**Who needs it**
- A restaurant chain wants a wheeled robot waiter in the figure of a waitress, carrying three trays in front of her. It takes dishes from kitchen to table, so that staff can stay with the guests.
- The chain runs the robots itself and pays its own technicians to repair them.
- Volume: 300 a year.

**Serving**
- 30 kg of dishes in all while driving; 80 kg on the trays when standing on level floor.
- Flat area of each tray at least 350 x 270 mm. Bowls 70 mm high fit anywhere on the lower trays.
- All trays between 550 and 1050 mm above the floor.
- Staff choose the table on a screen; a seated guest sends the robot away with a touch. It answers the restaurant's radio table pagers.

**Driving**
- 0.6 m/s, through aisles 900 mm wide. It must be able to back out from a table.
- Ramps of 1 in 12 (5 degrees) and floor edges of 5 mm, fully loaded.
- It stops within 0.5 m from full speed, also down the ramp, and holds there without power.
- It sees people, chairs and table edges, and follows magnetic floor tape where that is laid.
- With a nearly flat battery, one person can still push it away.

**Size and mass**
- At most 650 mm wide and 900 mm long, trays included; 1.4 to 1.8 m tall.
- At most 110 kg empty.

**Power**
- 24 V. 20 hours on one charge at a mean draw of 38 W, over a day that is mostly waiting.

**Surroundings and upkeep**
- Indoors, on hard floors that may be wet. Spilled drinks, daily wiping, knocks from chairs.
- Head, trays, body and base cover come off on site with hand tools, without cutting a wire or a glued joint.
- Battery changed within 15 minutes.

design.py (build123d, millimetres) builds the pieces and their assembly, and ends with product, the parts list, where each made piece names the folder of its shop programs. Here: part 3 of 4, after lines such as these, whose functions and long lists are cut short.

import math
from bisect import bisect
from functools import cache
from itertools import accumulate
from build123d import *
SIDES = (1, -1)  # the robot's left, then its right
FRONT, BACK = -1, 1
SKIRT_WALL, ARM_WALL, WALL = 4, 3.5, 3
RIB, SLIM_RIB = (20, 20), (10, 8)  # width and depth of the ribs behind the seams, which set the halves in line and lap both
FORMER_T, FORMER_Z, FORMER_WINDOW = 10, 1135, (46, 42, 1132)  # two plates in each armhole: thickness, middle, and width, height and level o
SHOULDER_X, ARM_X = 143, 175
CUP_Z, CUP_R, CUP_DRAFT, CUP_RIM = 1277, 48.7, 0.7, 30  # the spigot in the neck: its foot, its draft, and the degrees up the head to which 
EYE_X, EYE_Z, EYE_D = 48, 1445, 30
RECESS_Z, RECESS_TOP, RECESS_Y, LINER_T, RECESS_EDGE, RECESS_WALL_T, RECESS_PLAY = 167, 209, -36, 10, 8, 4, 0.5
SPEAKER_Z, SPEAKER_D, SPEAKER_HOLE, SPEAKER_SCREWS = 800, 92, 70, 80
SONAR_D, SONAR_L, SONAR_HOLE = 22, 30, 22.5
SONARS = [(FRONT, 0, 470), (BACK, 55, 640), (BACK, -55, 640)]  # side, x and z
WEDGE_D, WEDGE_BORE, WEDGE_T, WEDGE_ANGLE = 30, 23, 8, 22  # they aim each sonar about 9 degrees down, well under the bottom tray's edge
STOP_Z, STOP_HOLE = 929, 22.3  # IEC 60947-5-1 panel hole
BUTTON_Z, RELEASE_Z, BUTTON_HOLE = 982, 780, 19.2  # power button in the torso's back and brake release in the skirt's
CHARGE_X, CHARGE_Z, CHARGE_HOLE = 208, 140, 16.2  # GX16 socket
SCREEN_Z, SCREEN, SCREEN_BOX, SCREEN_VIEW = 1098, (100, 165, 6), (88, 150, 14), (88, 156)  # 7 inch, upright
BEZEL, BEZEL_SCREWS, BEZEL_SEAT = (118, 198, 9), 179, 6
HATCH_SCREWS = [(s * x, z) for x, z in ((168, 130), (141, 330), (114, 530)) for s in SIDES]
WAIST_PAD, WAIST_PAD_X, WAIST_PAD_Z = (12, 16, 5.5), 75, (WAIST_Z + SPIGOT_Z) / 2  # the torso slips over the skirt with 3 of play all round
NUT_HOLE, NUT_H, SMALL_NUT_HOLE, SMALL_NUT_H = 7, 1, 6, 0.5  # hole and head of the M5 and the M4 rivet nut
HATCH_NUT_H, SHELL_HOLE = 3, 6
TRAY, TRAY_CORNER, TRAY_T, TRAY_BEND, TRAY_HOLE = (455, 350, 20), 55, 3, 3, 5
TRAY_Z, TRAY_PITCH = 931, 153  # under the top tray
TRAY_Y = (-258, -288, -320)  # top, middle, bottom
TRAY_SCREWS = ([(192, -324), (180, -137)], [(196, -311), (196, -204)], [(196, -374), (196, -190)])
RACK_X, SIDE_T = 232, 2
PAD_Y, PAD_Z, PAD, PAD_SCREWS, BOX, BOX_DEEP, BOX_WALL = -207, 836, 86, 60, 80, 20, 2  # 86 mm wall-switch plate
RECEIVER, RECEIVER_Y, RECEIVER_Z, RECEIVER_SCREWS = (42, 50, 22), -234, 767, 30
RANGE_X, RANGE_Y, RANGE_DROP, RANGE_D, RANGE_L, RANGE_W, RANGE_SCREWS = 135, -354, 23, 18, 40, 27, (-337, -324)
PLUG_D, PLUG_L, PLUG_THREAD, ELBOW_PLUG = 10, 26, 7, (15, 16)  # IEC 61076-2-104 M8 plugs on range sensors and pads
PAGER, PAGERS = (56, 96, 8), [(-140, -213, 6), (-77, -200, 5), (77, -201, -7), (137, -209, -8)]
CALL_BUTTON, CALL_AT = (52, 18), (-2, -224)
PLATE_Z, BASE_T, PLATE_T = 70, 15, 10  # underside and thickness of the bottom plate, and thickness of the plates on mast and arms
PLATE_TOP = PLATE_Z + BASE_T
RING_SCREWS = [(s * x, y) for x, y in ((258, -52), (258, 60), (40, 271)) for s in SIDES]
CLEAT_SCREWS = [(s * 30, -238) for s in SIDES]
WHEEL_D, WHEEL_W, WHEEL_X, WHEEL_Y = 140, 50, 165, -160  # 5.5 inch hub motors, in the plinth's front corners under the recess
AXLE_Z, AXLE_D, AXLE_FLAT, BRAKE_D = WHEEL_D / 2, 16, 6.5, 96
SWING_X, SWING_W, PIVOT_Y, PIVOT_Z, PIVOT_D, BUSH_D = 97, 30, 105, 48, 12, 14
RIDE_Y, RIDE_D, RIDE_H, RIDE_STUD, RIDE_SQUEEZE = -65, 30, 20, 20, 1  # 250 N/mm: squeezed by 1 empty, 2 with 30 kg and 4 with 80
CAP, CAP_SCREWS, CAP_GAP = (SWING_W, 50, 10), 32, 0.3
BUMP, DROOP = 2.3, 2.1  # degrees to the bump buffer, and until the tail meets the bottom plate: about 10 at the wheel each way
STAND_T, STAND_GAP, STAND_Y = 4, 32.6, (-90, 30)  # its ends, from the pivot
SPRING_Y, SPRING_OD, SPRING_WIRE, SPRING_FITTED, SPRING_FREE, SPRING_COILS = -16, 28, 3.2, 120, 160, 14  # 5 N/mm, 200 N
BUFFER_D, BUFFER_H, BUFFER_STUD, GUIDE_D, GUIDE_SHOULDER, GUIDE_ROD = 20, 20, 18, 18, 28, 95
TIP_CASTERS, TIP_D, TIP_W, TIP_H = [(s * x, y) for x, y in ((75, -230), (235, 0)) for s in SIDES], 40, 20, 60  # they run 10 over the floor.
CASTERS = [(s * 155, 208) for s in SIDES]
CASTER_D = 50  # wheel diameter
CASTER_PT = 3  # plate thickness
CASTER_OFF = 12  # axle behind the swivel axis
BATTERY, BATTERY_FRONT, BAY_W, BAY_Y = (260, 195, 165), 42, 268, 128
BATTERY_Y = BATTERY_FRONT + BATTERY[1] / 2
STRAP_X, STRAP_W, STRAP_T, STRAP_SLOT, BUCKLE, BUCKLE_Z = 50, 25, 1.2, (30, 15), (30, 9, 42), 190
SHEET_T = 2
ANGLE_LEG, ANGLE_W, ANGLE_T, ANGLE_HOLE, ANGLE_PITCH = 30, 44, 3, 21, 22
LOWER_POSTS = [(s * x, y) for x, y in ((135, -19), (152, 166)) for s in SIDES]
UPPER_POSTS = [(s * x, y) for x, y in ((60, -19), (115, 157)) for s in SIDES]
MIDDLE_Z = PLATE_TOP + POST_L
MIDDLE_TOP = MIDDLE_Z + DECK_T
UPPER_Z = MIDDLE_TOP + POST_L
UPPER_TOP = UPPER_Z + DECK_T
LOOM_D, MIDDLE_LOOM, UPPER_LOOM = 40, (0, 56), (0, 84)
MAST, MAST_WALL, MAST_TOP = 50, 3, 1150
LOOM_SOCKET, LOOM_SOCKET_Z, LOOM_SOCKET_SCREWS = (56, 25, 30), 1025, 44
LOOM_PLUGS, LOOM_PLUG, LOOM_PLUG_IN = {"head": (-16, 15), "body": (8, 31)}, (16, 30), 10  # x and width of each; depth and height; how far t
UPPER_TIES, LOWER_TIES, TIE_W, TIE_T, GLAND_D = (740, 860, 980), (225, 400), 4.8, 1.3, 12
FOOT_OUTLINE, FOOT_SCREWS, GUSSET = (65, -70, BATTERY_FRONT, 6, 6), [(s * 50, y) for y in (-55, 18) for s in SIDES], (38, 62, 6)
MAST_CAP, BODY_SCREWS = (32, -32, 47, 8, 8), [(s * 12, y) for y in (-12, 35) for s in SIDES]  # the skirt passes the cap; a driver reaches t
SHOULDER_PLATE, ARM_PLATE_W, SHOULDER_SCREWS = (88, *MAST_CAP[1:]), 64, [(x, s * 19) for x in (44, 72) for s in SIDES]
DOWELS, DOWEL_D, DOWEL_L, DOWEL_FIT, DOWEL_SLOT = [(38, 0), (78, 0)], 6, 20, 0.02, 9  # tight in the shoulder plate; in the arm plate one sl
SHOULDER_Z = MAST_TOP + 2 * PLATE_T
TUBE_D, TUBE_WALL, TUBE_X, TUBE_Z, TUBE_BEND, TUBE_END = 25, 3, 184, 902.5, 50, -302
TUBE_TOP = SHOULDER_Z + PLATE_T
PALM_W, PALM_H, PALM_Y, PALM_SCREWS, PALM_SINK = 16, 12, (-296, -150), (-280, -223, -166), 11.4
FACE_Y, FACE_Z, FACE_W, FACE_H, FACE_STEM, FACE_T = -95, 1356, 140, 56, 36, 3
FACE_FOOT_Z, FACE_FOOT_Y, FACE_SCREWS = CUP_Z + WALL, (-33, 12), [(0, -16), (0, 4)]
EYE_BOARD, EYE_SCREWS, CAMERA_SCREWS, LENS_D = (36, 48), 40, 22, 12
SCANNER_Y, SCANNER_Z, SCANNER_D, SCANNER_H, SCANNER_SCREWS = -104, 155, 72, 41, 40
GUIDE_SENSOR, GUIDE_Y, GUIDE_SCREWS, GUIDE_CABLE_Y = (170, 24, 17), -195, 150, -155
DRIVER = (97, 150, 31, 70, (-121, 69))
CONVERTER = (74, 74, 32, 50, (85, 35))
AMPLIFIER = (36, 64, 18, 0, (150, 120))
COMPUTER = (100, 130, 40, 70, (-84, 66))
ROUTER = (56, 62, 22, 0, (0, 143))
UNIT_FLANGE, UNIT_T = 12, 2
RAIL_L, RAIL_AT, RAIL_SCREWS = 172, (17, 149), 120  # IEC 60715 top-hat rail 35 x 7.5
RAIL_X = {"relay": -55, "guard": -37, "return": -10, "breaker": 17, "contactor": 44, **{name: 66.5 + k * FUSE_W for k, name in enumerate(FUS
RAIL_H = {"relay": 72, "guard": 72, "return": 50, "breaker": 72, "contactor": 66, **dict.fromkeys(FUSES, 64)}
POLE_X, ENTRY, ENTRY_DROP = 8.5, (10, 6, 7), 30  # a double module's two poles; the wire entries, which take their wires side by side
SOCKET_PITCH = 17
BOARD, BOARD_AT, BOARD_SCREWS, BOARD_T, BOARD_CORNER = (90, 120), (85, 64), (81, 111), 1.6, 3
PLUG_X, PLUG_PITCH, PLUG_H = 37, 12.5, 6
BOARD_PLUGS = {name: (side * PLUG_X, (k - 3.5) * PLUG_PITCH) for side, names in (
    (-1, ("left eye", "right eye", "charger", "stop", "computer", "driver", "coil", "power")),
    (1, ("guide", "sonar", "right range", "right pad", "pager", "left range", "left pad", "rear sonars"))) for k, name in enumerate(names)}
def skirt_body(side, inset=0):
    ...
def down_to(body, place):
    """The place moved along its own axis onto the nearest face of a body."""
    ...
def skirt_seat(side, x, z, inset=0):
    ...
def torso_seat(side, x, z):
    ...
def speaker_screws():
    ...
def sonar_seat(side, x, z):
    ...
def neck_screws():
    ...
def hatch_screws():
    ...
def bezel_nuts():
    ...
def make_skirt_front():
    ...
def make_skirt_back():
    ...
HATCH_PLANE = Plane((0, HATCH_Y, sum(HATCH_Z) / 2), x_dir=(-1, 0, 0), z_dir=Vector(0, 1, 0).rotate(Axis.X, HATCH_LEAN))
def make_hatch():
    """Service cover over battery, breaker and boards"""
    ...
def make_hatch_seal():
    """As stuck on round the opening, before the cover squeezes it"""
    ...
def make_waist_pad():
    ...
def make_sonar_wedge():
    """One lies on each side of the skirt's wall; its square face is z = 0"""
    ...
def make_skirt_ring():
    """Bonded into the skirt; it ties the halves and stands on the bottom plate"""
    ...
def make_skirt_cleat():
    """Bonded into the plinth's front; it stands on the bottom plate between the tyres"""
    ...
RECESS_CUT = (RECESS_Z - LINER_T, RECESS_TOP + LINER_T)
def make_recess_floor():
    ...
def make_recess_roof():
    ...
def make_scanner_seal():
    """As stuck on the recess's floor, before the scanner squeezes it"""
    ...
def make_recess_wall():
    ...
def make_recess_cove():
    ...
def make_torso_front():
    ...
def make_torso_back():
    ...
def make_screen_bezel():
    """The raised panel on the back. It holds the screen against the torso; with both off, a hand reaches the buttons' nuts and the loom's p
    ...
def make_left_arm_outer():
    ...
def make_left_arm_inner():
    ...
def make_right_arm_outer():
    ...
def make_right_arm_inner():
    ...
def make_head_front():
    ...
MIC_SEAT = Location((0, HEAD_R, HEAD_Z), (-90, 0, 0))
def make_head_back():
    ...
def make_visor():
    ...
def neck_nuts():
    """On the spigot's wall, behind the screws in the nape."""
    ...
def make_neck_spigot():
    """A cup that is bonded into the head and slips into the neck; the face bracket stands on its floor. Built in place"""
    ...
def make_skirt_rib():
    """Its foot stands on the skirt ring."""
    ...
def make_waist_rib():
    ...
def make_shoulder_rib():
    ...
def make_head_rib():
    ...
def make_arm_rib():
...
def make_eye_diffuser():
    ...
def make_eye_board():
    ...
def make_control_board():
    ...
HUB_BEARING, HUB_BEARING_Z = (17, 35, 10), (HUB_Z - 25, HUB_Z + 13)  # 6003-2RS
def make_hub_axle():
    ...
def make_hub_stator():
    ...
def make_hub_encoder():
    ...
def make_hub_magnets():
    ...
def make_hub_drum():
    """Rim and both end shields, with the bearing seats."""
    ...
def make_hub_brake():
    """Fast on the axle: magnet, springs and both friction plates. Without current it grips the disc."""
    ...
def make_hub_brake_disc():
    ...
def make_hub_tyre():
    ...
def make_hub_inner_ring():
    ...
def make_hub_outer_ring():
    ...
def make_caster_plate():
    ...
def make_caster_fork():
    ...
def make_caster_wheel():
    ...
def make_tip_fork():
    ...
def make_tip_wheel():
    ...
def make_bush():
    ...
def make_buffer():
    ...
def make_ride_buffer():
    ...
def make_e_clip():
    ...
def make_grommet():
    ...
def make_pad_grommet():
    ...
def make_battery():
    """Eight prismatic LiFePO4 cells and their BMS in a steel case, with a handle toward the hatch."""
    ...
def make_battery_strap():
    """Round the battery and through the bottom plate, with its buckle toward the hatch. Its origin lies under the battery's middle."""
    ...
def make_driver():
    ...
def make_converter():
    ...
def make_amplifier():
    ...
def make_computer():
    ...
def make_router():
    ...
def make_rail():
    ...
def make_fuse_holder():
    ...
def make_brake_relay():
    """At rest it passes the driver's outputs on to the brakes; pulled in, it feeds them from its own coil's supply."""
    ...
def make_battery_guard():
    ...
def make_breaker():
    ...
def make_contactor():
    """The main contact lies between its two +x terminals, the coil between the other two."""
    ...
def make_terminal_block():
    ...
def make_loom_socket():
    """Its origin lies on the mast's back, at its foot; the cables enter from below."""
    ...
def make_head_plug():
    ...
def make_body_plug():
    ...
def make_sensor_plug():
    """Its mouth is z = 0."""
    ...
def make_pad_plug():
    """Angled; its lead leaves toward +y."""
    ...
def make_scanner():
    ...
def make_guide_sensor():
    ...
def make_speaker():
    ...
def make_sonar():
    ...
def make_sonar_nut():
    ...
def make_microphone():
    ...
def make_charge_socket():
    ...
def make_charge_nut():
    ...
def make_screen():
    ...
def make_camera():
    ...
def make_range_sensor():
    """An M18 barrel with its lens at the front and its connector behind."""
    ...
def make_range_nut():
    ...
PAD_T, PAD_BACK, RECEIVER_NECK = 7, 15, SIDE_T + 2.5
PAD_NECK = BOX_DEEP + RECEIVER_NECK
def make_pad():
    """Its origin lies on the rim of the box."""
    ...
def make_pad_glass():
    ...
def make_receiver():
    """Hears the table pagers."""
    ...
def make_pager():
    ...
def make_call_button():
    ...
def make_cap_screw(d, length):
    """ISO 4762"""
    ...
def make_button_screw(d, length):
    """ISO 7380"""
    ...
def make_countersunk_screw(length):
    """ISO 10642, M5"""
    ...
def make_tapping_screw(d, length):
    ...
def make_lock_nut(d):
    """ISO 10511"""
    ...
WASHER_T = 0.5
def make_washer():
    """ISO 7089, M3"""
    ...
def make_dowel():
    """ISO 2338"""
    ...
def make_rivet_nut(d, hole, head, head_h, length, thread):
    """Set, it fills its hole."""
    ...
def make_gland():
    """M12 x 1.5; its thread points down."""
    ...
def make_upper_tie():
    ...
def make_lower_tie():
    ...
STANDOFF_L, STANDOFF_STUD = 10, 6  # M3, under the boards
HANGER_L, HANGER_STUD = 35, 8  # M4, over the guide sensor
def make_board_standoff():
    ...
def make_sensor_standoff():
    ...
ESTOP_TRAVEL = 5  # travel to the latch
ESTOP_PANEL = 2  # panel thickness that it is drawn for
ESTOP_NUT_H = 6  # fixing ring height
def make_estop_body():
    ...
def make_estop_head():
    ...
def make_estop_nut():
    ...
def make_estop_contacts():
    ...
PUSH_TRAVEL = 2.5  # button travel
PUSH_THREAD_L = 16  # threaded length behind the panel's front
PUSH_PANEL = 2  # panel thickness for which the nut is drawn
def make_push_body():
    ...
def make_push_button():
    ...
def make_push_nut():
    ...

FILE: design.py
# ================================================================ Placing
def placed(part, points, z, turn=Rot()):
    return [Pos(x, y, z) * turn * part for x, y in points]


def sideways(side, x, y, z):
    """A place on the robot's left or right whose z axis points outward."""
    return Plane((side * x, y, z), x_dir=(0, side, 0), z_dir=(side, 0, 0)).location


def facing(way, x, y, z):
    """A place whose z axis points to the front or the back."""
    return Plane((x, y, z), x_dir=(-way, 0, 0), z_dir=(0, way, 0)).location


def copies(name, first, last=None):
    """copies("Post", 4) are Post-1 to Post-4, copies("Post", 5, 8) the next four."""
    return [f"{name}-{k}" for k in (range(1, first + 1) if last is None else range(first, last + 1))]


def put(names, way, travel=60):
    return {"put": [names] if isinstance(names, str) else names, "from": [round(v, 4) for v in way], "travel": travel}


def outward(place):
    return tuple(Plane(place).z_dir)


def inward(place):
    return tuple(-Plane(place).z_dir)


def on(place, *point):
    """A point given in a place's own coordinates."""
    return tuple((place * Pos(*point)).position)


def socket(unit, deck, side, k):
    """A socket in a cased unit's side, k pitches behind its middle."""
    width, length, height, across, (x, y) = unit
    return x + side * width / 2, y + k * SOCKET_PITCH, deck + height / 2


def terminal(name, end, dx=0):
    """The floor of a wire entry in the front or back of a unit on the rail."""
    return RAIL_X[name] + dx, RAIL_AT[1] + end * (40 - ENTRY[1]), MIDDLE_TOP + RAIL_H[name] - ENTRY_DROP


def plug(name):
    return BOARD_AT[0] + BOARD_PLUGS[name][0], BOARD_AT[1] + BOARD_PLUGS[name][1], UPPER_TOP + STANDOFF_L + BOARD_T + PLUG_H


def cable(d, colour, *corners, starts_on="chassis"):
    """A cable through its corners, each rounded to three and a half diameters. None keeps the last corner's value, ... takes the next one's."""
    rows = [list(corner) for corner in corners]
    for before, row in zip(rows, rows[1:]):
        row[:] = [u if v is None else v for u, v in zip(before, row)]
    for after, row in zip(rows[::-1], rows[-2::-1]):
        row[:] = [u if v is ... else v for u, v in zip(after, row)]
    points = [Vector(*row) for row in rows]
    ways = [(b - a).normalized() for a, b in zip(points, points[1:])]
    through = [[starts_on, points[0], ways[0]]]
    for k, (corner, before, after) in enumerate(zip(points[1:], ways, ways[1:]), 1):
        reach = max(3.5 * d * math.tan(math.radians(before.get_angle(after)) / 2), 2)
        reach = min(reach, 0.49 * (corner - points[k - 1]).length * (2 if k == 1 else 1), 0.49 * (corner - points[k + 1]).length * (2 if k == len(points) - 2 else 1))
        through += [[starts_on if k == 1 else "chassis", corner + way * step, way] for way, step in ((before, -reach), (after, reach))]
    through.append(["chassis", points[-1], ways[-1]])
    return {"d": d, "finish": f"{colour} rubber", "through": [[body, [round(v, 2) for v in at], [round(v, 3) for v in way]] for body, at, way in through]}


if __name__ == "__main__":
    FLIP, TRAILING = Rot(180, 0, 0), Rot(0, 0, -90)
    m8, m6, m6_long, m6_button = make_cap_screw(8, 20), make_cap_screw(6, 12), make_cap_screw(6, 20), make_button_screw(6, 12)
    m4, m4_short, m4_shortest, m3 = make_button_screw(4, 10), make_button_screw(4, 8), make_button_screw(4, 6), make_button_screw(3, 6)
    m4_long, small_nut = make_button_screw(4, 16), make_rivet_nut(4, SMALL_NUT_HOLE, 6.9, SMALL_NUT_H, 10, 4.5)
    post, angle, standoff = make_post(), make_angle_bracket(), make_board_standoff()
    pivots = mirrored([(SWING_X, PIVOT_Y)])
    hubs = [sideways(s, SWING_X + SWING_W / 2, WHEEL_Y, AXLE_Z) for s in SIDES]
    pins = [sideways(s, SWING_X + STAND_GAP / 2 + STAND_T, PIVOT_Y, PIVOT_Z) for s in SIDES]
    pads = [sideways(s, RACK_X + SIDE_T + BOX_DEEP, PAD_Y, PAD_Z) for s in SIDES]
    rangers = [Pos(s * RANGE_X, RANGE_Y, FRAME_Z) * RANGE_SEAT for s in SIDES]
    pad_plugs = [pad * Pos(0, 0, -PAD_NECK) for pad in pads]
    receiver = sideways(-1, RACK_X + SIDE_T, RECEIVER_Y, RECEIVER_Z) * Rot(0, 0, -90)
    receiver_plug = receiver * Pos(0, 0, -RECEIVER_NECK)
    depth_camera = DEPTH_SEAT * Pos(0, 0, -FACE_T)
    cap_z = AXLE_Z - AXLE_FLAT - CAP[2]
    board_z = UPPER_TOP + STANDOFF_L
    face_back = FACE_Y + FACE_T
    eye_board_y = face_back + STANDOFF_L + BOARD_T
    tray_z = [TRAY_Z - level * TRAY_PITCH for level in range(3)]
    speaker, charge = skirt_seat(FRONT, 0, SPEAKER_Z), skirt_seat(BACK, CHARGE_X, CHARGE_Z)
    sonars = [sonar_seat(*sonar) * Pos(0, 0, WEDGE_T) for sonar in SONARS]
    sonar_nuts = [place * Pos(0, 0, -2 * WEDGE_T - (SKIRT_WALL + hollow) / math.cos(math.radians(WEDGE_ANGLE))) for place, hollow in zip(sonars, (0.1, 0.9, 0.9))]
    seal = 0.3  # squeezed rubber ring under each button
    screen = torso_seat(BACK, 0, SCREEN_Z)
    stop, button = (torso_seat(BACK, 0, z) * Pos(0, 0, seal) for z in (STOP_Z, BUTTON_Z))
    release = skirt_seat(BACK, 0, RELEASE_Z, -seal)
    on_rail = {name: Pos(x, RAIL_AT[1], MIDDLE_TOP) for name, x in RAIL_X.items()}
    hatch, neck = hatch_screws(), neck_screws()
    hatch_nuts = [skirt_seat(BACK, x, z) for x, z in HATCH_SCREWS]
    waist_pads = [skirt_seat(side, s * WAIST_PAD_X, WAIST_PAD_Z) for side in (FRONT, BACK) for s in SIDES]
    parting, slim_parting = ([Rot(0, 0, turn) * Plane.XZ.offset(-width / 2).location for turn in (0, 180)] for width, depth in (RIB, SLIM_RIB))
    plug_z = LOOM_SOCKET_Z + LOOM_SOCKET[2] - LOOM_PLUG_IN
    brace_nuts = [facing(BACK, x, MAST / 2, BRACE_Z) for x, y in BRACE_SCREWS] + [Pos(x, y, UPPER_TOP) for x, y in BRACE_SCREWS]
    nut_seat = 0.06  # a nut bears on the hollow side of a shell by its rim

    def each(part, places):
        return [place * part for place in places]

    assembly = Compound(children=[
        # Bottom plate and casters
        Pos(0, 0, PLATE_Z) * make_bottom_plate(),  # Bottom plate-1
        *placed(make_caster_plate(), CASTERS, PLATE_Z, TRAILING),  # Caster plate
        *placed(make_caster_fork(), CASTERS, PLATE_Z, TRAILING),  # Caster fork
        *placed(make_caster_wheel(), CASTERS, PLATE_Z, TRAILING),  # Caster wheel
        *placed(make_tip_fork(), TIP_CASTERS, PLATE_Z),  # Anti-tip caster fork
        *placed(make_tip_wheel(), TIP_CASTERS, PLATE_Z),  # Anti-tip caster wheel
        *placed(m6_button, CASTER_SCREWS, PLATE_Z - CASTER_PT, FLIP),  # Caster screw
        # Drives and suspension
        *placed(make_pivot_stand(), pivots, PLATE_Z, FLIP),  # Pivot stand
        *placed(m6_button, STAND_HOLES, PLATE_Z - STAND_T, FLIP),  # Stand screw
        *placed(make_swing_arm(), pivots, PIVOT_Z),  # Swing arm
        *each(make_bush(), [Pos(x, y, PIVOT_Z) * sideways(s, SWING_W / 2, 0, 0) for x, y in pivots for s in SIDES]),  # Pivot bush
        *each(make_pivot_pin(), pins),  # Pivot pin
        *each(make_e_clip(), [pin * Pos(0, 0, -PIN_GRIP - CLIP_T) * Rot(0, 0, -90) for pin in pins]),  # Pin clip
        *placed(make_axle_cap(), mirrored([(SWING_X, WHEEL_Y)]), cap_z),  # Axle cap
        *placed(m6_long, [p for s in SIDES for p in grid((s * SWING_X, WHEEL_Y), 0, CAP_SCREWS)], cap_z, FLIP),  # Cap screw
        *each(make_hub_axle(), hubs),  # Hub motor axle
        *each(make_hub_stator(), hubs),  # Hub motor stator
        *each(make_hub_encoder(), hubs),  # Hub motor encoder
        *each(make_hub_brake(), hubs),  # Hub motor brake
        *each(make_hub_brake_disc(), hubs),  # Hub motor brake disc
        *each(make_hub_inner_ring(), [hub * Pos(0, 0, z) for hub in hubs for z in HUB_BEARING_Z]),  # Hub bearing inner ring
        *each(make_hub_outer_ring(), [hub * Pos(0, 0, z) for hub in hubs for z in HUB_BEARING_Z]),  # Hub bearing outer ring
        *each(make_hub_magnets(), hubs),  # Hub motor magnets
        *each(make_hub_drum(), hubs),  # Hub motor rotor
        *each(make_hub_tyre(), hubs),  # Tyre
        *placed(make_ride_buffer(), mirrored([(SWING_X, RIDE_Y)]), SPRING_Z),  # Ride buffer
        *placed(make_buffer(), SPRINGS, SPRING_Z),  # Bump buffer
        *placed(make_spring(), SPRINGS, SPRING_Z),  # Suspension spring
        *placed(make_spring_guide(), SPRINGS, MIDDLE_Z),  # Spring guide
        *placed(m8, SPRINGS, MIDDLE_TOP),  # Guide screw
        # Mast
        Pos(0, 0, PLATE_TOP) * make_mast_foot(),  # Mast foot-1
        Pos(0, 0, MAST_Z) * make_mast(),  # Mast-1
        sideways(-1, -GUSSET[2] / 2, -MAST / 2, MAST_Z) * make_gusset(),  # Gusset-1
        Pos(0, 0, MAST_TOP) * make_mast_cap(),  # Mast cap-1
        Pos(0, MAST / 2, LOOM_SOCKET_Z) * make_loom_socket(),  # Loom socket-1
        *each(m4_shortest, [facing(BACK, 0, MAST / 2 + UNIT_T, z) for z in SOCKET_SCREW_Z]),  # Socket screw
        Pos(LOOM_PLUGS["head"][0], (MAST + LOOM_SOCKET[1]) / 2, plug_z) * make_head_plug(),  # Head plug-1
        Pos(LOOM_PLUGS["body"][0], (MAST + LOOM_SOCKET[1]) / 2, plug_z) * make_body_plug(),  # Body plug-1
        *placed(m8, FOOT_SCREWS, MAST_Z),  # Foot screw
        *each(make_upper_tie(), [Pos(0, 0, z) for z in UPPER_TIES]),  # Upper cable tie
        *each(make_lower_tie(), [Pos(0, 0, z) for z in LOWER_TIES]),  # Lower cable tie
        # Floor sensors
        Pos(0, SCANNER_Y, PLATE_TOP) * make_scanner_bracket(),  # Scanner bracket-1
        Pos(0, SCANNER_Y, SCANNER_Z) * make_scanner(),  # Laser scanner-1
        *placed(m3, SCANNER_HOLES, SCANNER_Z - SHEET_T, FLIP),  # Scanner screw
        *placed(m6, SCANNER_FEET, PLATE_TOP + SHEET_T),  # Scanner bracket screw
        *placed(make_sensor_standoff(), GUIDE_HOLES, PLATE_Z, FLIP),  # Sensor standoff
        Pos(0, GUIDE_Y, PLATE_Z - HANGER_L) * make_guide_sensor(),  # Guide sensor-1
        *placed(m4, GUIDE_HOLES, PLATE_Z - HANGER_L - 4, FLIP),  # Guide sensor screw
        Pos(0, GUIDE_CABLE_Y, PLATE_TOP) * make_gland(),  # Cable gland-1
        # Battery bay
        Pos(0, BATTERY_Y, PLATE_TOP) * make_battery(),  # Battery-1
        *placed(make_battery_strap(), mirrored([(STRAP_X, BATTERY_Y)]), PLATE_TOP),  # Battery strap
        *each(angle, [Pos(s * BAY_W / 2, BAY_Y, PLATE_TOP) * Rot(0, 0, -s * 90) for s in SIDES]),  # Angle bracket
        Pos(0, MAST / 2 + NUT_H, UPPER_TOP + NUT_H) * angle,  # Angle bracket-3
        *placed(m6, BAY_SCREWS, PLATE_TOP + ANGLE_T),  # Angle screw
        *each(make_rivet_nut(5, NUT_HOLE, 10, NUT_H, 14.5, 5.5), brace_nuts),  # Brace rivet nut
        *each(make_button_screw(5, 20), [place * Pos(0, 0, NUT_H + ANGLE_T) for place in brace_nuts]),  # Brace screw
        # Decks
        *placed(post, LOWER_POSTS, PLATE_TOP),  # Post
        *placed(post, UPPER_POSTS, MIDDLE_TOP),  # Post
        *placed(make_cap_screw(8, 30), LOWER_POSTS, PLATE_Z, FLIP),  # Post foot screw
        *placed(m8, LOWER_POSTS, MIDDLE_TOP),  # Post screw
        *placed(m8, UPPER_POSTS, MIDDLE_Z, FLIP),  # Post screw
        *placed(m8, UPPER_POSTS, UPPER_TOP),  # Post screw
        Pos(0, 0, MIDDLE_Z) * make_middle_deck(),  # Middle deck-1
        Pos(0, 0, UPPER_Z) * make_upper_deck(),  # Upper deck-1
        *each(make_grommet(), [Pos(*MIDDLE_LOOM, MIDDLE_Z), Pos(*UPPER_LOOM, UPPER_Z)]),  # Grommet
        # Electrics on the decks
        Pos(*DRIVER[-1], MIDDLE_TOP) * make_driver(),  # Servo driver-1
        Pos(*CONVERTER[-1], MIDDLE_TOP) * make_converter(),  # Converter-1
        Pos(*AMPLIFIER[-1], MIDDLE_TOP) * make_amplifier(),  # Amplifier-1
        Pos(*COMPUTER[-1], UPPER_TOP) * make_computer(),  # Navigation computer-1
        Pos(*ROUTER[-1], UPPER_TOP) * make_router(),  # Router-1
        *placed(m4_short, MIDDLE_SCREWS, MIDDLE_TOP + UNIT_T),  # Middle deck screw, thread lock
        *placed(m4_short, UPPER_SCREWS, UPPER_TOP + UNIT_T),  # Upper deck screw
        Pos(*RAIL_AT, MIDDLE_TOP) * make_rail(),  # DIN rail-1
        *placed(m4_shortest, RAIL_HOLES, MIDDLE_TOP + 1),  # Rail screw
        on_rail["fuse"] * make_fuse_holder(),  # Fuse holder-1
        on_rail["return"] * make_terminal_block(),  # Return terminal-1
        on_rail["breaker"] * make_breaker(),  # Circuit breaker-1
        on_rail["contactor"] * make_contactor(),  # Motor contactor-1
        on_rail["charge"] * make_fuse_holder(),  # Charging fuse holder-1
        on_rail["logic"] * make_fuse_holder(),  # Logic fuse holder-1
        on_rail["release"] * make_fuse_holder(),  # Release fuse holder-1
        on_rail["guard"] * make_battery_guard(),  # Undervoltage cut-off-1
        on_rail["relay"] * make_brake_relay(),  # Release relay-1
        *placed(standoff, BOARD_HOLES, UPPER_TOP),  # Board standoff
        Pos(*BOARD_AT, board_z) * make_control_board(),  # Control board-1
        *placed(m3, BOARD_HOLES, board_z + BOARD_T),  # Board screw
        # Skirt
        make_skirt_front(),  # Skirt front-1
        make_skirt_back(),  # Skirt back-1
        Pos(0, 0, PLATE_TOP) * make_skirt_ring(),  # Skirt ring-1
        Pos(0, 0, PLATE_TOP) * make_skirt_cleat(),  # Skirt cleat-1
        *placed(make_tapping_screw(4.2, 25), RING_SCREWS + CLEAT_SCREWS, PLATE_Z, FLIP),  # Skirt screw
        *each(make_skirt_rib(), parting),  # Skirt rib
        Pos(0, 0, RECESS_CUT[0]) * make_recess_floor(),  # Recess floor-1
        Pos(0, 0, RECESS_CUT[1]) * Rot(0, 180, 0) * make_recess_roof(),  # Recess roof-1
        facing(FRONT, 0, RECESS_Y, RECESS_CUT[0] + RECESS_PLAY / 2) * make_recess_wall(),  # Recess wall-1
        *each(make_recess_cove(), [Pos(0, RECESS_Y - RECESS_WALL_T, z) * Rot(turn, 0, 0) for z, turn in ((RECESS_Z, 90), (RECESS_TOP, 180))]),  # Recess cove
        Pos(0, SCANNER_Y, RECESS_Z) * make_scanner_seal(),  # Scanner seal-1
        HATCH_PLANE.location * make_hatch(),  # Service hatch-1
        make_hatch_seal(),  # Hatch seal-1
        *each(make_rivet_nut(5, NUT_HOLE, 10, HATCH_NUT_H, 14.5, 5.5), hatch_nuts),  # Hatch rivet nut
        *each(make_button_screw(5, 25), hatch),  # Hatch screw
        *each(make_waist_pad(), waist_pads),  # Waist pad
        speaker * make_speaker(),  # Loudspeaker-1
        *each(make_button_screw(3, 12), [place * Pos(0, 0, 3) for place in speaker_screws()]),  # Speaker screw
        *each(make_lock_nut(3), [down_to(skirt_body(FRONT, SKIRT_WALL), place) * Pos(0, 0, -2 * nut_seat) * FLIP for place in speaker_screws()]),  # Speaker nut
        *each(make_sonar(), sonars),  # Ultrasonic sensor
        *each(make_sonar_wedge(), sonars + [place * FLIP for place in sonar_nuts]),  # Sonar wedge
        *each(make_sonar_nut(), sonar_nuts),  # Ultrasonic sensor nut
        charge * make_charge_socket(),  # Charging socket-1
        charge * Pos(0, 0, -SKIRT_WALL - 6 * nut_seat) * make_charge_nut(),  # Charging socket nut-1
        release * make_push_body(),  # Release switch-1
        release * make_push_button(),  # Release button-1
        release * Pos(0, 0, PUSH_PANEL - SKIRT_WALL - seal - nut_seat) * make_push_nut(),  # Release switch nut-1
        # Arms
        Pos(0, 0, SHOULDER_Z - PLATE_T) * make_shoulder_plate(),  # Shoulder plate-1
        *placed(m8, BODY_SCREWS, SHOULDER_Z),  # Body screw
        *placed(make_dowel(), mirrored(DOWELS), SHOULDER_Z - DOWEL_L / 2),  # Shoulder dowel
        *each(make_arm_plate(), [Pos(0, 0, SHOULDER_Z) * Rot(0, 0, turn) for turn in (0, 180)]),  # Arm plate
        *placed(make_arm_tube(), mirrored([(TUBE_X, 0)]), TUBE_TOP),  # Arm tube
        *placed(make_palm_block(), mirrored([(TUBE_X, sum(PALM_Y) / 2)]), FRAME_Z - PALM_H),  # Palm block
        *placed(m8, mirrored(SHOULDER_SCREWS), TUBE_TOP),  # Shoulder screw
        make_left_arm_outer(),  # Left arm outer shell-1
        make_left_arm_inner(),  # Left arm inner shell-1
        make_right_arm_outer(),  # Right arm outer shell-1
        make_right_arm_inner(),  # Right arm inner shell-1
        *each(make_arm_rib(), [Plane.YZ.offset(s * ARM_X - SLIM_RIB[0] / 2).location for s in SIDES]),  # Arm rib
        *each(make_armhole_former(), [Plane.YZ.offset(s * (SHOULDER_X + FORMER_T / 2) - FORMER_T / 2).location for s in SIDES]),  # Armhole former
        *each(make_armhole_pilot(), [Plane.YZ.offset(s * (SHOULDER_X - FORMER_T / 2) - FORMER_T / 2).location for s in SIDES]),  # Armhole pilot
        # Torso
        make_torso_front(),  # Torso front-1
        make_torso_back(),  # Torso back-1
        *each(make_waist_rib(), parting),  # Waist rib
        *each(make_shoulder_rib(), slim_parting),  # Shoulder rib
        screen * make_screen(),  # Touch screen-1
        screen * make_screen_bezel(),  # Screen bezel-1
        *each(small_nut, bezel_nuts()),  # Bezel rivet nut
        *each(m4_long, [place * Pos(0, 0, BEZEL_SEAT) for place in bezel_nuts()]),  # Bezel screw
        stop * make_estop_body(),  # Emergency stop body-1
        stop * make_estop_head(),  # Emergency stop head-1
        stop * Pos(0, 0, ESTOP_PANEL - WALL - seal - 2 * nut_seat) * make_estop_nut(),  # Emergency stop nut-1
        stop * make_estop_contacts(),  # Emergency stop contacts-1
        button * make_push_body(),  # Power switch-1
        button * make_push_button(),  # Power button-1
        button * Pos(0, 0, PUSH_PANEL - WALL - seal - nut_seat) * make_push_nut(),  # Power switch nut-1
        # Head
        make_neck_spigot(),  # Neck spigot-1
        *each(small_nut, neck_nuts()),  # Neck rivet nut
        *each(m4_long, neck),  # Neck screw

        *placed(m4_short, FACE_SCREWS, CUP_Z, FLIP),  # Face screw
        make_face_bracket(),  # Face bracket-1
        *each(make_eye_diffuser(), [facing(FRONT, x, FACE_Y, z) for x, z in EYES]),  # Eye diffuser
        *each(standoff, [facing(BACK, x, face_back, z) for x, z in EYE_HOLES]),  # Eye standoff
        *each(make_eye_board(), [facing(FRONT, x, eye_board_y, z) for x, z in EYES]),  # Eye board
        *each(m3, [facing(BACK, x, eye_board_y, z) for x, z in EYE_HOLES]),  # Eye screw
        facing(FRONT, 0, face_back, EYE_Z) * make_camera(),  # Camera-1
        *each(make_button_screw(3, 8), [facing(FRONT, x, FACE_Y, z) for x, z in CAMERA_HOLES]),  # Camera screw
        depth_camera * make_camera(),  # Depth camera-1
        *each(make_button_screw(3, 8), [DEPTH_SEAT * Pos(0, s * CAMERA_SCREWS / 2) for s in SIDES]),  # Camera screw
        make_head_front(),  # Head front-1
        make_head_back(),  # Head back-1
        parting[0] * make_head_rib(),  # Head rib-1
        make_visor(),  # Visor window-1
        MIC_SEAT * make_microphone(),  # Microphone-1
        # Tray rack
        Pos(0, 0, FRAME_Z) * make_tray_frame(),  # Tray frame-1
        *placed(make_countersunk_screw(12), PALM_HOLES, TRAY_Z),  # Palm screw
        make_left_side_plate(),  # Left side plate-1
        make_right_side_plate(),  # Right side plate-1
        *placed(make_button_screw(4, 12), FLANGE_HOLES, TRAY_Z),  # Flange screw
        *placed(make_lock_nut(4), FLANGE_HOLES, FRAME_Z - SIDE_T, FLIP),  # Flange nut
        *each(make_crossbar(), [Pos(0, y, z) for y, z in BARS]),  # Crossbar
        *each(make_button_screw(5, 16), [sideways(s, RACK_X + SIDE_T, y, z) for s in SIDES for y, z in BARS]),  # Crossbar screw
        Pos(0, TRAY_Y[0], tray_z[0]) * make_top_tray(),  # Top tray-1
        Pos(0, TRAY_Y[1], tray_z[1]) * make_middle_tray(),  # Middle tray-1
        Pos(0, TRAY_Y[2], tray_z[2]) * make_bottom_tray(),  # Bottom tray-1
        *each(m4_short, [Pos(x, y, z + TRAY_T) for z, screws in zip(tray_z, TRAY_SCREWS) for x, y in mirrored(screws)]),  # Tray screw
        *each(make_pad_box(), [pad * Pos(0, 0, -BOX_DEEP) for pad in pads]),  # Pad box
        *each(make_pad_grommet(), [sideways(s, RACK_X, PAD_Y, PAD_Z) for s in SIDES]),  # Pad grommet
        *each(make_pad(), pads),  # Touch pad
        *each(make_pad_glass(), pads),  # Touch pad glass
        *each(m4, [pad * Pos(s * PAD_SCREWS / 2, 0, -BOX_DEEP - SIDE_T) * FLIP for pad in pads for s in SIDES]),  # Pad screw
        *each(make_pad_plug(), pad_plugs),  # Pad plug
        receiver * make_receiver(),  # Pager receiver-1
        receiver_plug * make_pad_plug(),  # Receiver plug-1
        *each(m4, [sideways(1, -RACK_X, RECEIVER_Y, RECEIVER_Z + s * RECEIVER_SCREWS / 2) for s in SIDES]),  # Receiver screw
        *placed(make_range_bracket(), mirrored([(RANGE_X, RANGE_Y)]), FRAME_Z),  # Range sensor bracket
        *placed(make_washer(), RANGE_HOLES, FRAME_Z - SHEET_T - WASHER_T),  # Range bracket washer
        *placed(m3, RANGE_HOLES, FRAME_Z - SHEET_T - WASHER_T, FLIP),  # Range bracket screw
        *each(make_range_sensor(), rangers),  # Range sensor
        *each(make_range_nut(), [place * Pos(0, 0, z) for z in (4, -SHEET_T) for place in rangers]),  # Range sensor nut
        *each(make_sensor_plug(), [place * Pos(0, 0, -RANGE_L) for place in rangers]),  # Range sensor plug
        # Lying on the top tray
        *each(make_pager(), [Pos(x, y, TRAY_Z + TRAY_T) * Rot(0, 0, turn) for x, y, turn in PAGERS]),  # Table pager
        Pos(*CALL_AT, TRAY_Z + TRAY_T) * make_call_button(),  # Call button-1
    ])

    # ------------------------------------------------------------ Pieces
    def made(name, material, finish):
        return {name: {"folder": name.lower().replace(" ", "_").replace("-", "_"), "material": material, "finish": finish}}

    def bought(spec, material, finish, grams, *threads):
        return {"bought": spec, "material": material, "finish": finish, "grams": grams, **({"threads": list(threads)} if threads else {})}

    def thread(male, d, pitch, z0, z1, x=0, y=0):
        return {"male": male, "d": d, "pitch": pitch, "from": [x, y, z0], "to": [x, y, z1]}

    STEEL, STAINLESS, ALUMINIUM = "mild steel S235", "stainless steel 304", "aluminium 6061-T6"
    HUB = "brushless hub servo motor 5.5 inch, 24 V 150 W, 6 N m rated, 16 N m peak, with spring-applied brake 6 N m 24 V 14 W that grips within 0.05 s, 1024-line encoder, sealed bearings and solid tyre"
    CASTER = "low swivel castor, top plate 60 x 60, 50 x 28 polyurethane, 70 kg"
    TIP_CASTER = "fixed castor, top plate 56 x 40, 40 x 20 nylon, 100 kg"
    STOP = "emergency stop button 22 mm, 30 mm head, twist release, 2 NC"
    POWER = "panel push button 19 mm, latching, flush, 5 A"
    RELEASE = "panel push button 19 mm, momentary, flush, 5 A"
    CHARGE = "GX16 panel socket, front mounted, 3 female contacts, 7 A"
    SONAR = "ultrasonic range sensor M22, 12 V, 3 m, 30 degree cone"
    RANGER = "infrared time-of-flight range sensor M18, 12 V, switching window 0.15 to 0.8 m, with connector"
    TOUCH = "touch exit pad 86 x 86, 12 V, lit, with connector"
    LOOM = "latching modular connector, keyed, 26 + 14 poles, 5 A"
    MADE = [
        ("ABS", "white paint", "Skirt front", "Skirt back", "Service hatch", "Recess floor", "Recess roof", "Recess wall", "Recess cove", "Torso front", "Torso back", "Head front", "Head back",
         "Left arm outer shell", "Left arm inner shell", "Right arm outer shell", "Right arm inner shell"),
        ("ABS", "white plastic", "Skirt ring", "Skirt cleat", "Skirt rib", "Waist rib", "Shoulder rib", "Head rib", "Arm rib", "Armhole former", "Armhole pilot", "Neck spigot", "Sonar wedge"),
        ("ABS", "#c9c5c0 plastic", "Top tray", "Middle tray", "Bottom tray"),
        ("PA12", "white paint", "Screen bezel"),
        ("acrylic", "#101012 plastic", "Visor window"),
        ("acrylic", "white plastic", "Eye diffuser"),
        (STEEL, "dark grey paint", "Bottom plate", "Middle deck", "Upper deck", "Mast", "Mast foot", "Gusset", "Mast cap", "Shoulder plate", "Arm plate", "Arm tube", "Palm block"),
        (STEEL, "black paint", "Face bracket", "Range sensor bracket"),
        (STEEL, "zinc steel", "Pivot stand", "Axle cap", "Scanner bracket", "Angle bracket"),
        ("free-cutting steel 11SMnPb30", "zinc steel", "Post", "Spring guide"),
        (STAINLESS, "stainless steel", "Tray frame", "Left side plate", "Right side plate", "Pad box", "Pivot pin"),
        (ALUMINIUM, "aluminium", "Swing arm", "Crossbar"),
        ("spring steel", "blackened steel", "Suspension spring"),
        ("FR4", "green", "Control board", "Eye board"),
    ]
    # Screws and studs in the frame's metal threads go in with medium thread lock. It would craze ABS, so those in trays and shells have a nylon patch or a lock nut.
    STANDARD = {
        "ISO4762 M8x20": ("Guide screw", "Foot screw", "Post screw", "Shoulder screw", "Body screw"),
        "ISO4762 M8x30": ("Post foot screw",),
        "ISO4762 M6x12": ("Scanner bracket screw", "Angle screw"),
        "ISO4762 M6x20": ("Cap screw",),
        "ISO7380 M6x12": ("Caster screw", "Stand screw"),
        "ISO7380 M5x25": ("Hatch screw",),
        "ISO7380 M5x20": ("Brace screw",),
        "ISO7380 M5x16": ("Crossbar screw",),
        "ISO7380 M4x16": ("Bezel screw", "Neck screw"),
        "ISO7380 M4x12": ("Flange screw",),
        "ISO7380 M4x10": ("Guide sensor screw", "Receiver screw", "Pad screw"),
        "ISO7380 M4x8": ("Middle deck screw, thread lock", "Upper deck screw", "Tray screw", "Face screw"),
        "ISO7380 M4x6": ("Rail screw", "Socket screw"),
        "ISO7380 M3x12": ("Speaker screw",),
        "ISO7380 M3x8": ("Camera screw",),
        "ISO7380 M3x6": ("Scanner screw", "Board screw", "Eye screw", "Range bracket screw"),
        "ISO10642 M5x12": ("Palm screw",),
        "ISO10511 M4": ("Flange nut",),
        "ISO10511 M3": ("Speaker nut",),
        "ISO7089 M3": ("Range bracket washer",),
        "TAPPING 4.2x25": ("Skirt screw",),
        "DIN6799 9": ("Pin clip",),
        "ISO2338 6x20": ("Shoulder dowel",),
        "GLAND M12": ("Cable gland",),
    }
    WIPED = {"Tray screw": "blackened steel", **{f"{name} screw": "stainless steel" for name in ("Crossbar", "Flange", "Palm", "Pad", "Receiver", "Hatch", "Neck")}}  # grade A2, as they get wet
    tie = {**bought("cable tie 4.8 x 300, nylon, 220 N", "pa66", "white plastic", 2), "flexible": True}
    board_standoff = bought("male-female hexagon standoff M3 x 10 + 6, 5.5 across flats, brass", "brass", "brass", 2.2, thread(True, 3, 0.5, -0.75, -STANDOFF_STUD), thread(False, 3, 0.5, STANDOFF_L, STANDOFF_L - STANDOFF_STUD))
    pieces = {
        **{k: v for material, finish, *names in MADE for name in names for k, v in made(name, material, finish).items()},
        **{name: {"bought": spec, **({"material": STAINLESS, "finish": WIPED[name]} if name in WIPED else {})} for spec, names in STANDARD.items() for name in names},
        "Brace rivet nut": bought("blind rivet nut M5, flat head, sheet 3-5.5, steel", "zinc steel", "zinc steel", 2.21, thread(False, 5, 0.8, -9, -14.5)),
        "Hatch rivet nut": bought("blind rivet nut M5, spacer head 3 high, sheet 3-5.5, steel", "zinc steel", "zinc steel", 3.1, thread(False, 5, 0.8, -9, -14.5)),
        **dict.fromkeys(("Bezel rivet nut", "Neck rivet nut"), bought("blind rivet nut M4, reduced head, sheet 0.5-3, steel", "zinc steel", "zinc steel", 1.1, thread(False, 4, 0.7, -5.5, -10))),
        "Hatch seal": bought("self-adhesive EPDM sponge tape 8 x 4.5", "foam", "black rubber", 7),
        "Scanner seal": bought("self-adhesive EPDM sponge ring 86 x 69, 4 thick", "foam", "black rubber", 1.2),
        "Waist pad": bought("self-adhesive EPDM sponge pad 12 x 16 x 5.5", "foam", "black rubber", 0.15),
        "Battery strap": {**bought("lashing strap 25 x 1000 with cam buckle, 250 daN", "polyester webbing", "black plastic", 70), "flexible": True},
        "Loom socket": bought(LOOM, "PA6", "black plastic", 45),
        "Head plug": bought(LOOM, "PA6", "light grey plastic", 9),
        "Body plug": bought(LOOM, "PA6", "light grey plastic", 20),
        "Range sensor plug": bought("M8 sensor plug, straight, 3 poles, 4 A", "PA6", "black plastic", 4, thread(False, 8, 1, 0, -PLUG_THREAD)),
        **dict.fromkeys(("Pad plug", "Receiver plug"), bought("M8 sensor plug, angled, 3 poles, 4 A", "PA6", "black plastic", 4, thread(False, 8, 1, 0, -PLUG_THREAD))),
        "Upper cable tie": tie,
        "Lower cable tie": tie,
        "Pad grommet": {**bought("rubber grommet for a 12 mm hole, 12 x 8, 2 mm panel", "rubber", "black rubber", 0.95), "flexible": True},
        "Caster plate": bought(CASTER, "zinc steel", "zinc steel", 108),
        "Caster fork": bought(CASTER, "zinc steel", "zinc steel", 126),
        "Caster wheel": bought(CASTER, "polyurethane on PA6", "light grey plastic", 47),
        "Anti-tip caster fork": bought(TIP_CASTER, "zinc steel", "zinc steel", 110),
        "Anti-tip caster wheel": bought(TIP_CASTER, "PA6", "light grey plastic", 28),
        "Hub motor axle": bought(HUB, "steel", "steel", 205),
        "Hub motor stator": bought(HUB, "electrical steel and copper", "copper", 1200),
        "Hub motor encoder": bought(HUB, "FR4", "green plastic", 25),
        "Hub motor brake": bought(HUB, "steel", "blackened steel", 900),
        "Hub motor brake disc": bought(HUB, "aluminium with friction linings", "aluminium", 65),
        "Hub bearing inner ring": bought(HUB, "bearing steel", "steel", 13),
        "Hub bearing outer ring": bought(HUB, "bearing steel", "steel", 26),
        "Hub motor magnets": bought(HUB, "neodymium", "nickel", 235),
        "Hub motor rotor": bought(HUB, "aluminium and steel", "aluminium", 820),
        "Tyre": bought(HUB, "rubber", "black rubber", 260),
        "Pivot bush": bought("flanged plain bush 12 x 14 x 12, flange 20, plastic", "filled pa6 with solid lubricant", "dark grey plastic", 0.94),
        "Ride buffer": bought("rubber buffer 30 x 20, 70 Shore A, M8 stud 20 mm", "rubber", "black rubber", 35, thread(True, 8, 1.25, 0, -RIDE_STUD)),
        "Bump buffer": bought("rubber buffer 20 x 20, M6 stud 18 mm", "rubber", "black rubber", 15, thread(True, 6, 1, 0, -BUFFER_STUD)),
        "Grommet": {**bought("rubber grommet for a 40 mm hole, 4 mm panel", "rubber", "black rubber", 6), "flexible": True},
        "Board standoff": board_standoff,
        "Eye standoff": board_standoff,
        "Sensor standoff": bought("male-female hexagon standoff M4 x 35 + 8, 7 across flats, brass", "brass", "brass", 12.5, thread(True, 4, 0.7, -1.05, -HANGER_STUD), thread(False, 4, 0.7, HANGER_L, HANGER_L - HANGER_STUD)),
        "Battery": bought("LiFePO4 battery pack 25.6 V 50 Ah, with 50 A BMS (cell balancing, thermistor, protection against overcharge, deep discharge and short circuit)",
                          "LiFePO4 cells in a steel case", "black paint", 13000),
        "Servo driver": bought("two-channel hub servo driver 24 V, 15 A a channel, two brake outputs 1 A for coils with 47 V suppressors, enable input that cuts motors and brakes within 0.01 s, RS-485", "aluminium", "black paint", 420),
        "Converter": bought("DC-DC converter 24 V to 12 V 5 A, common minus", "aluminium", "aluminium", 260),
        "Amplifier": bought("USB audio amplifier 5 V 3 W", "aluminium", "blue paint", 45),
        "Navigation computer": bought("fanless navigation computer 12 V 12 W", "aluminium", "dark grey paint", 650),
        "Router": bought("wireless router 5 V 2 W", "ABS", "white plastic", 45),
        "DIN rail": bought("top-hat rail 35 x 7.5, 172 long", "zinc steel", "zinc steel", 57),
        **{name: bought(f"rail fuse holder with {amps} A blade fuse, clip-on", "PA6", "light grey plastic", 30)
           for name, amps in (("Fuse holder", 20), ("Charging fuse holder", 5), ("Logic fuse holder", 4), ("Release fuse holder", 2))},
        "Undervoltage cut-off": bought("undervoltage relay 24 V 10 A, opens after 30 s under 24.8 V, closes at 25.6 V, 1 mA when open, clip-on", "PA6", "grey plastic", 70),
        "Release relay": bought("relay, two change-over contacts 8 A, coil 24 V 0.5 W, with 47 V suppressors for coil and brakes, clip-on", "PA6", "grey plastic", 65),
        "Return terminal": bought("rail terminal block, 6 ways, 32 A, clip-on", "PA6", "blue plastic", 70),
        "Circuit breaker": bought("DC circuit breaker 16 A, one pole, clip-on", "PA6", "white plastic", 115),
        "Motor contactor": bought("DC contactor 25 A, one pole, normally open, coil 12 V 2 W, clip-on", "PA6", "grey plastic", 210),
        "Laser scanner": bought("laser scanner 72 x 41, 25 m, USB 5 V 2 W", "PC", "black plastic", 130, *[thread(False, 3, 0.5, 0, 6, x, y) for x, y in grid((0, 0), SCANNER_SCREWS, SCANNER_SCREWS)]),
        "Guide sensor": bought("magnetic guide sensor 170 mm, 12 V", "aluminium", "aluminium", 110),
        "Loudspeaker": bought("flush loudspeaker 92 mm with grille, 4 ohm 5 W", "ABS", "black plastic", 180),
        "Ultrasonic sensor": bought(SONAR, "PBT", "black plastic", 20, thread(True, SONAR_D, 1, 0, -SONAR_L)),
        "Ultrasonic sensor nut": bought(SONAR, "PBT", "black plastic", 2, thread(False, SONAR_D, 1, 0, -4)),
        "Charging socket": bought(CHARGE, "zinc alloy, nickel plated", "nickel", 12, thread(True, 16, 1, 0, -18)),
        "Charging socket nut": bought(CHARGE, "brass, nickel plated", "nickel", 2, thread(False, 16, 1, 0, -3)),
        "Touch screen": bought("7 inch touch screen, USB 5 V 3 W", "glass", "black plastic", 260),
        "Emergency stop body": bought(STOP, "PA6", "yellow plastic", 14, thread(True, 22, 1.5, -0.5, -13)),
        "Emergency stop head": bought(STOP, "PA6", "red plastic", 9),
        "Emergency stop nut": bought(STOP, "PA6", "grey plastic", 4, thread(False, 22, 1.5, -ESTOP_PANEL, -ESTOP_PANEL - ESTOP_NUT_H)),
        "Emergency stop contacts": bought(STOP, "PA6", "grey plastic", 28),
        **{f"{use} {name}": piece for use, spec in (("Power", POWER), ("Release", RELEASE)) for name, piece in (
            ("switch", bought(spec, STAINLESS, "stainless steel", 21.6, thread(True, 19, 1, 0, -PUSH_THREAD_L))),
            ("button", bought(spec, STAINLESS, "stainless steel", 3.6)),
            ("switch nut", bought(spec, "nickel brass", "nickel", 4.2, thread(False, 19, 1, -PUSH_PANEL, -PUSH_PANEL - 3))))},
        **{name: bought(spec, "aluminium", "black paint", 35, *[thread(False, 3, 0.5, 0, -6, x, y) for x, y in grid((0, 0), 0, CAMERA_SCREWS)]) for name, spec in (
            ("Camera", "USB camera 32 x 32, 5 V 1 W"), ("Depth camera", "USB time-of-flight depth camera 32 x 32, 70 x 60 degrees, 0.2 to 4 m, 5 V 1.5 W"))},
        "Microphone": bought("electret panel microphone 9 mm", "ABS", "black plastic", 3),
        "Touch pad": bought(TOUCH, "zinc alloy", "aluminium", 130, thread(True, 8, 1, -PAD_NECK, -PAD_NECK - PLUG_THREAD), *[thread(False, 4, 0.7, -BOX_DEEP, 0, x, y) for x, y in grid((0, 0), PAD_SCREWS, 0)]),
        "Touch pad glass": bought(TOUCH, "glass", "black plastic", 30),
        "Pager receiver": bought("pager radio receiver 12 V, with connector", "ABS", "light grey plastic", 35, thread(True, 8, 1, -RECEIVER_NECK, -RECEIVER_NECK - PLUG_THREAD),
                                 *[thread(False, 4, 0.7, 0, 9, x, y) for x, y in grid((0, 0), RECEIVER_SCREWS, 0)]),
        "Range sensor": bought(RANGER, "PBT", "black plastic", 22, thread(True, RANGE_D, 1, 7, -RANGE_L), thread(True, 8, 1, -RANGE_L, -RANGE_L - PLUG_THREAD)),
        "Range sensor nut": bought(RANGER, "PBT", "black plastic", 2, thread(False, RANGE_D, 1, 0, -4)),
        "Table pager": {**bought("table pager 96 x 56", "ABS", "#1c2026 plastic", 45), "prop": True},
        "Call button": {**bought("wireless call button 52 mm", "ABS", "#2a2626 plastic", 25), "prop": True},
    }

    # ------------------------------------------------------------ What moves
    NAMES = {1: "left", -1: "right"}
    bodies, joints, stops, springs, joins = {"chassis": []}, [], [], [], []
    fixed_hub = lambda k: [f"Hub motor axle-{k}", f"Hub motor stator-{k}", f"Hub motor encoder-{k}", f"Hub motor brake-{k}", *copies("Hub bearing inner ring", 2 * k - 1, 2 * k)]
    turning_hub = lambda k: [f"Hub motor rotor-{k}", f"Hub motor magnets-{k}", f"Hub motor brake disc-{k}", f"Tyre-{k}", *copies("Hub bearing outer ring", 2 * k - 1, 2 * k)]
    for k, s in enumerate(SIDES, 1):
        swing, wheel = f"{NAMES[s]} swing arm", f"{NAMES[s]} wheel"
        bodies[swing] = [f"Swing arm-{k}", f"Axle cap-{k}", f"Ride buffer-{k}", f"Bump buffer-{k}", *copies("Cap screw", 2 * k - 1, 2 * k), *copies("Pivot bush", 2 * k - 1, 2 * k), *fixed_hub(k)]
        bodies[wheel] = turning_hub(k)
        joints += [{"name": swing, "type": "hinge", "on": "chassis", "moves": swing, "at": [s * SWING_X, PIVOT_Y, PIVOT_Z], "axis": [-1, 0, 0], "range": [-DROOP, BUMP]},
                   {"name": wheel, "type": "hinge", "on": swing, "moves": wheel, "at": [s * WHEEL_X, WHEEL_Y, AXLE_Z], "axis": [1, 0, 0]}]
        stops += [{"joint": swing, "at": BUMP, "between": [f"Bump buffer-{k}", f"Spring guide-{k}"]}, {"joint": swing, "at": -DROOP, "between": [f"Swing arm-{k}", "Bottom plate-1"]}]
        springs.append({"copy": f"Suspension spring-{k}", "from": [swing, [s * SWING_X, SPRING_Y, SPRING_Z]], "to": ["chassis", [s * SWING_X, SPRING_Y, SPRING_Z + SPRING_FITTED]]})
        joins += [[bush, f"Swing arm-{k}", "press"] for bush in copies("Pivot bush", 2 * k - 1, 2 * k)]
    for k, (x, y) in enumerate(CASTERS, 1):
        swivel, wheel = f"caster {k} swivel", f"caster {k} wheel"
        bodies[swivel], bodies[wheel] = [f"Caster fork-{k}"], [f"Caster wheel-{k}"]
        joints += [{"name": swivel, "type": "hinge", "on": "chassis", "moves": swivel, "at": [x, y, PLATE_Z], "axis": [0, 0, 1]},
                   {"name": wheel, "type": "hinge", "on": swivel, "moves": wheel, "at": [x, y + CASTER_OFF, CASTER_D / 2], "axis": [1, 0, 0]}]
    for k, (x, y) in enumerate(TIP_CASTERS, 1):
        wheel = f"anti-tip caster {k} wheel"
        bodies[wheel] = [f"Anti-tip caster wheel-{k}"]
        joints.append({"name": wheel, "type": "hinge", "on": "chassis", "moves": wheel, "at": [x, y, PLATE_Z - TIP_H + TIP_D / 2], "axis": [1, 0, 0]})
    for name, place, travel, knob, body in (("stop button", stop, ESTOP_TRAVEL, "Emergency stop head-1", "Emergency stop body-1"), ("power button", button, PUSH_TRAVEL, "Power button-1", "Power switch-1"),
                                            ("release button", release, PUSH_TRAVEL, "Release button-1", "Release switch-1")):
        bodies[name] = [knob]
        joints.append({"name": name, "type": "slide", "on": "chassis", "moves": name, "at": list(place.position), "axis": inward(place), "range": [0, travel], "holds_by": [knob, body]})

    # The steel frame is MIG welded. The shells are bonded with methacrylate onto their ribs, which bridge a seam that is up to 2 open; it is filled and painted afterwards.
    joins += [[a, b, "weld"] for a, b in (("Mast-1", "Mast foot-1"), ("Gusset-1", "Mast-1"), ("Gusset-1", "Mast foot-1"), ("Mast cap-1", "Mast-1"))]
    for shell, backing in (("Skirt", [*copies("Skirt rib", 2), "Skirt ring-1"]), ("Torso", [*copies("Waist rib", 2), *copies("Shoulder rib", 2), *copies("Armhole former", 2)]),
                           ("Head", ["Head rib-1", "Neck spigot-1"])):
        joins += [[f"{shell} front-1", f"{shell} back-1", "glue"], *([piece, f"{shell} {half}-1", "glue"] for piece in backing for half in ("front", "back"))]
    joins += [[f"{a}-1", f"{b}-1", "glue"] for a, b in (
        ("Recess floor", "Skirt front"), ("Recess roof", "Skirt front"), ("Recess wall", "Skirt front"), ("Recess wall", "Recess floor"), ("Recess wall", "Recess roof"),
        ("Skirt cleat", "Skirt front"), ("Hatch seal", "Skirt back"), ("Scanner seal", "Recess floor"), ("Visor window", "Head front"), ("Microphone", "Head back"))]
    joins += [[cove, f"Recess {face}-1", "glue"] for cove, liner in zip(copies("Recess cove", 2), ("floor", "roof")) for face in (liner, "wall")]
    joins += [[pad, f"Skirt {half}-1", "glue"] for pad, half in zip(copies("Waist pad", 4), ("front", "front", "back", "back"))]
    for k, s in enumerate(SIDES, 1):
        outer, inner = (f"{NAMES[s].title()} arm {half} shell-1" for half in ("outer", "inner"))
        joins += [[f"Arm tube-{k}", f"Arm plate-{k}", "weld"], [f"Palm block-{k}", f"Arm tube-{k}", "weld"], [outer, inner, "glue"], [outer, f"Palm block-{k}", "glue"],
                  [f"Arm rib-{k}", outer, "glue"], [f"Arm rib-{k}", inner, "glue"], [f"Armhole former-{k}", inner, "glue"], [f"Armhole former-{k}", f"Arm plate-{k}", "glue"],
                  [f"Armhole pilot-{k}", f"Armhole former-{k}", "glue"], [inner, "Torso front-1", "glue"], [inner, "Torso back-1", "glue"], [f"Eye diffuser-{k}", "Face bracket-1", "glue"],
                  [f"Battery strap-{k}", "Battery-1", "tie"], [f"Battery strap-{k}", "Bottom plate-1", "tie"]]
    joins += [[dowel, "Shoulder plate-1", "press"] for dowel in copies("Shoulder dowel", 4)]
    joins += [[nut, wall_, "crimp"] for nuts, wall_ in (
        (copies("Hatch rivet nut", 6), "Skirt back-1"), (copies("Bezel rivet nut", 2), "Torso back-1"), (copies("Neck rivet nut", 2), "Neck spigot-1"),
        (copies("Brace rivet nut", 2), "Mast-1"), (copies("Brace rivet nut", 3, 4), "Upper deck-1")) for nut in nuts]
    ties = copies("Upper cable tie", len(UPPER_TIES)) + copies("Lower cable tie", len(LOWER_TIES))
    joins += [[tie, "Mast-1", "tie"] for tie in ties]  # each is drawn tight through its own ratchet
    rail_units = [f"{name}-1" for name in ("Release relay", "Undervoltage cut-off", "Return terminal", "Circuit breaker", "Motor contactor",
                                           "Release fuse holder", "Logic fuse holder", "Charging fuse holder", "Fuse holder")]
    joins += [[unit, "DIN rail-1", "clamp"] for unit in rail_units]  # by each one's own spring clip
    loose = [*copies("Table pager", len(PAGERS)), "Call button-1"]
    joins += [[thing, "Top tray-1", "rests"] for thing in loose]

    # ------------------------------------------------------------ Order of assembly
    ABOVE, BELOW, AHEAD, BEHIND, LEFT, RIGHT = (0, 0, 1), (0, 0, -1), (0, -1, 0), (0, 1, 0), (1, 0, 0), (-1, 0, 0)
    first = lambda name: {"put": [name]}
    order = [first("Bottom plate-1")]
    order += [put([f"Caster plate-{k}", f"Caster fork-{k}", f"Caster wheel-{k}"], BELOW) for k in (1, 2)]
    order += [put([f"Anti-tip caster fork-{k}", f"Anti-tip caster wheel-{k}"], BELOW) for k in range(1, len(TIP_CASTERS) + 1)]
    order += [put(copies("Caster screw", len(CASTER_SCREWS)), BELOW, 20), put("Cable gland-1", ABOVE), put(copies("Pivot stand", 2), BELOW), put(copies("Stand screw", len(STAND_HOLES)), BELOW)]
    for k, s in enumerate(SIDES, 1):
        order += [{"group": f"{NAMES[s]} drive", "steps": [
            first(f"Swing arm-{k}"), put(f"Pivot bush-{2 * k - 1}", LEFT), put(f"Pivot bush-{2 * k}", RIGHT), put([f"Ride buffer-{k}", f"Bump buffer-{k}"], ABOVE),
            put(fixed_hub(k) + turning_hub(k), BELOW, 120), put(f"Axle cap-{k}", BELOW), put(copies("Cap screw", 2 * k - 1, 2 * k), BELOW)]},
            put(f"@{NAMES[s]} drive", BELOW, 150), put(f"Pivot pin-{k}", (s, 0, 0)), put(f"Pin clip-{k}", BELOW)]
    order += [
        {"group": "mast", "steps": [first("Mast foot-1"), put("Mast-1", ABOVE), put("Gusset-1", AHEAD), put("Mast cap-1", ABOVE)]},
        put("@mast", ABOVE), put(copies("Foot screw", 4), ABOVE), put(copies("Brace rivet nut", 2), BEHIND), put("Loom socket-1", BEHIND), put(copies("Socket screw", 2), BEHIND),
        {"group": "scanner", "steps": [first("Scanner bracket-1"), put("Laser scanner-1", ABOVE), put(copies("Scanner screw", 4), BELOW)]},
        put("@scanner", ABOVE), put(copies("Scanner bracket screw", 4), ABOVE),
        put(copies("Sensor standoff", 2), BELOW), put("Guide sensor-1", BELOW), put(copies("Guide sensor screw", 2), BELOW),
        put(copies("Angle bracket", 2), ABOVE), put(copies("Angle screw", 4), ABOVE),
        put(copies("Post", 4), ABOVE), put(copies("Post foot screw", 4), BELOW), put(copies("Suspension spring", 2), ABOVE),
        {"group": "middle deck", "steps": [
            first("Middle deck-1"), put("Grommet-1", ABOVE), put(copies("Spring guide", 2), BELOW), put(copies("Guide screw", 2), ABOVE),
            put("DIN rail-1", ABOVE), put(copies("Rail screw", 2), ABOVE), *[put(unit, LEFT, RAIL_L) for unit in rail_units],
            put(["Servo driver-1", "Converter-1", "Amplifier-1"], ABOVE), put(copies("Middle deck screw, thread lock", len(MIDDLE_SCREWS)), ABOVE),
            put(copies("Post", 5, 8), ABOVE), put(copies("Post screw", 5, 8), BELOW)]},
        # Two clamps press the deck down on the springs while its screws go in.
        {"put": ["@middle deck"], "path": [[0, 0, 150], [0, 300, 0]]}, put(copies("Post screw", 4), ABOVE),
        {"group": "upper deck", "steps": [
            first("Upper deck-1"), put("Grommet-2", ABOVE), put(copies("Brace rivet nut", 3, 4), ABOVE),
            put("Navigation computer-1", ABOVE), put(copies("Upper deck screw", 4), ABOVE)]},
        {"put": ["@upper deck"], "path": [[0, 0, 8], [0, 300, 0]]}, put(copies("Post screw", 9, 12), ABOVE),
        # The router stands in line with the brace's level screws, so it follows them.
        put("Angle bracket-3", ABOVE), put(copies("Brace screw", 3, 4), ABOVE), put(copies("Brace screw", 2), BEHIND, 160), put("Router-1", ABOVE), put(copies("Upper deck screw", 5, 6), ABOVE),
        put(copies("Board standoff", 4), ABOVE), put("Control board-1", ABOVE), put(copies("Board screw", 4), ABOVE), {"put": ties, "in_place": "tied"},
        # The leads of loudspeaker, sonars, brake release and charging socket hang in the skirt, and are connected on the decks through the hatch.
        {"group": "skirt", "steps": [
            first("Skirt front-1"), put("Recess wall-1", AHEAD, 200), put("Recess floor-1", AHEAD, 200), put("Recess roof-1", AHEAD, 200), put(copies("Recess cove", 2), AHEAD, 220),
            {"put": ["Scanner seal-1"], "path": [[0, 0, 5], [0, -250, 0]]},
            put("Skirt cleat-1", BEHIND, 260), put("Skirt ring-1", BEHIND, 250), put(copies("Skirt rib", 2), BEHIND), put("Skirt back-1", BEHIND, 320),
            put("Loudspeaker-1", outward(speaker)), put(copies("Speaker screw", 2), outward(speaker)),
            {"put": copies("Speaker nut", 2), "path": [[round(80 * v, 1) for v in inward(speaker)], [0, 0, 250]]},
            *[step for k, place in enumerate(sonars, 1) for step in (
                put(f"Sonar wedge-{k}", outward(place)), put(f"Ultrasonic sensor-{k}", outward(place)), put(f"Sonar wedge-{k + len(sonars)}", inward(place), 30), put(f"Ultrasonic sensor nut-{k}", inward(place), 30))],
            put("Charging socket-1", outward(charge)), put("Charging socket nut-1", inward(charge), 30), put("Hatch seal-1", BEHIND),
            put(["Release switch-1", "Release button-1"], outward(release)), put("Release switch nut-1", inward(release), 40),
            *[put(f"{name}-{k}", outward(place)) for name, places in (("Hatch rivet nut", hatch_nuts), ("Waist pad", waist_pads)) for k, place in enumerate(places, 1)]]},
        put("@skirt", ABOVE, 1160), put(copies("Skirt screw", len(RING_SCREWS + CLEAT_SCREWS)), BELOW),
        {"put": ["Battery-1"], "path": [[0, 0, 14], [0, 280, 0]]}, {"put": copies("Battery strap", 2), "in_place": "tied"}]
    # The rack's leads are laid in the arms before these are closed, with their plugs hanging out of the wrists; their other ends are pinned into the body plug.
    upper_body = [first("Shoulder plate-1"), put(copies("Shoulder dowel", 4), ABOVE)]
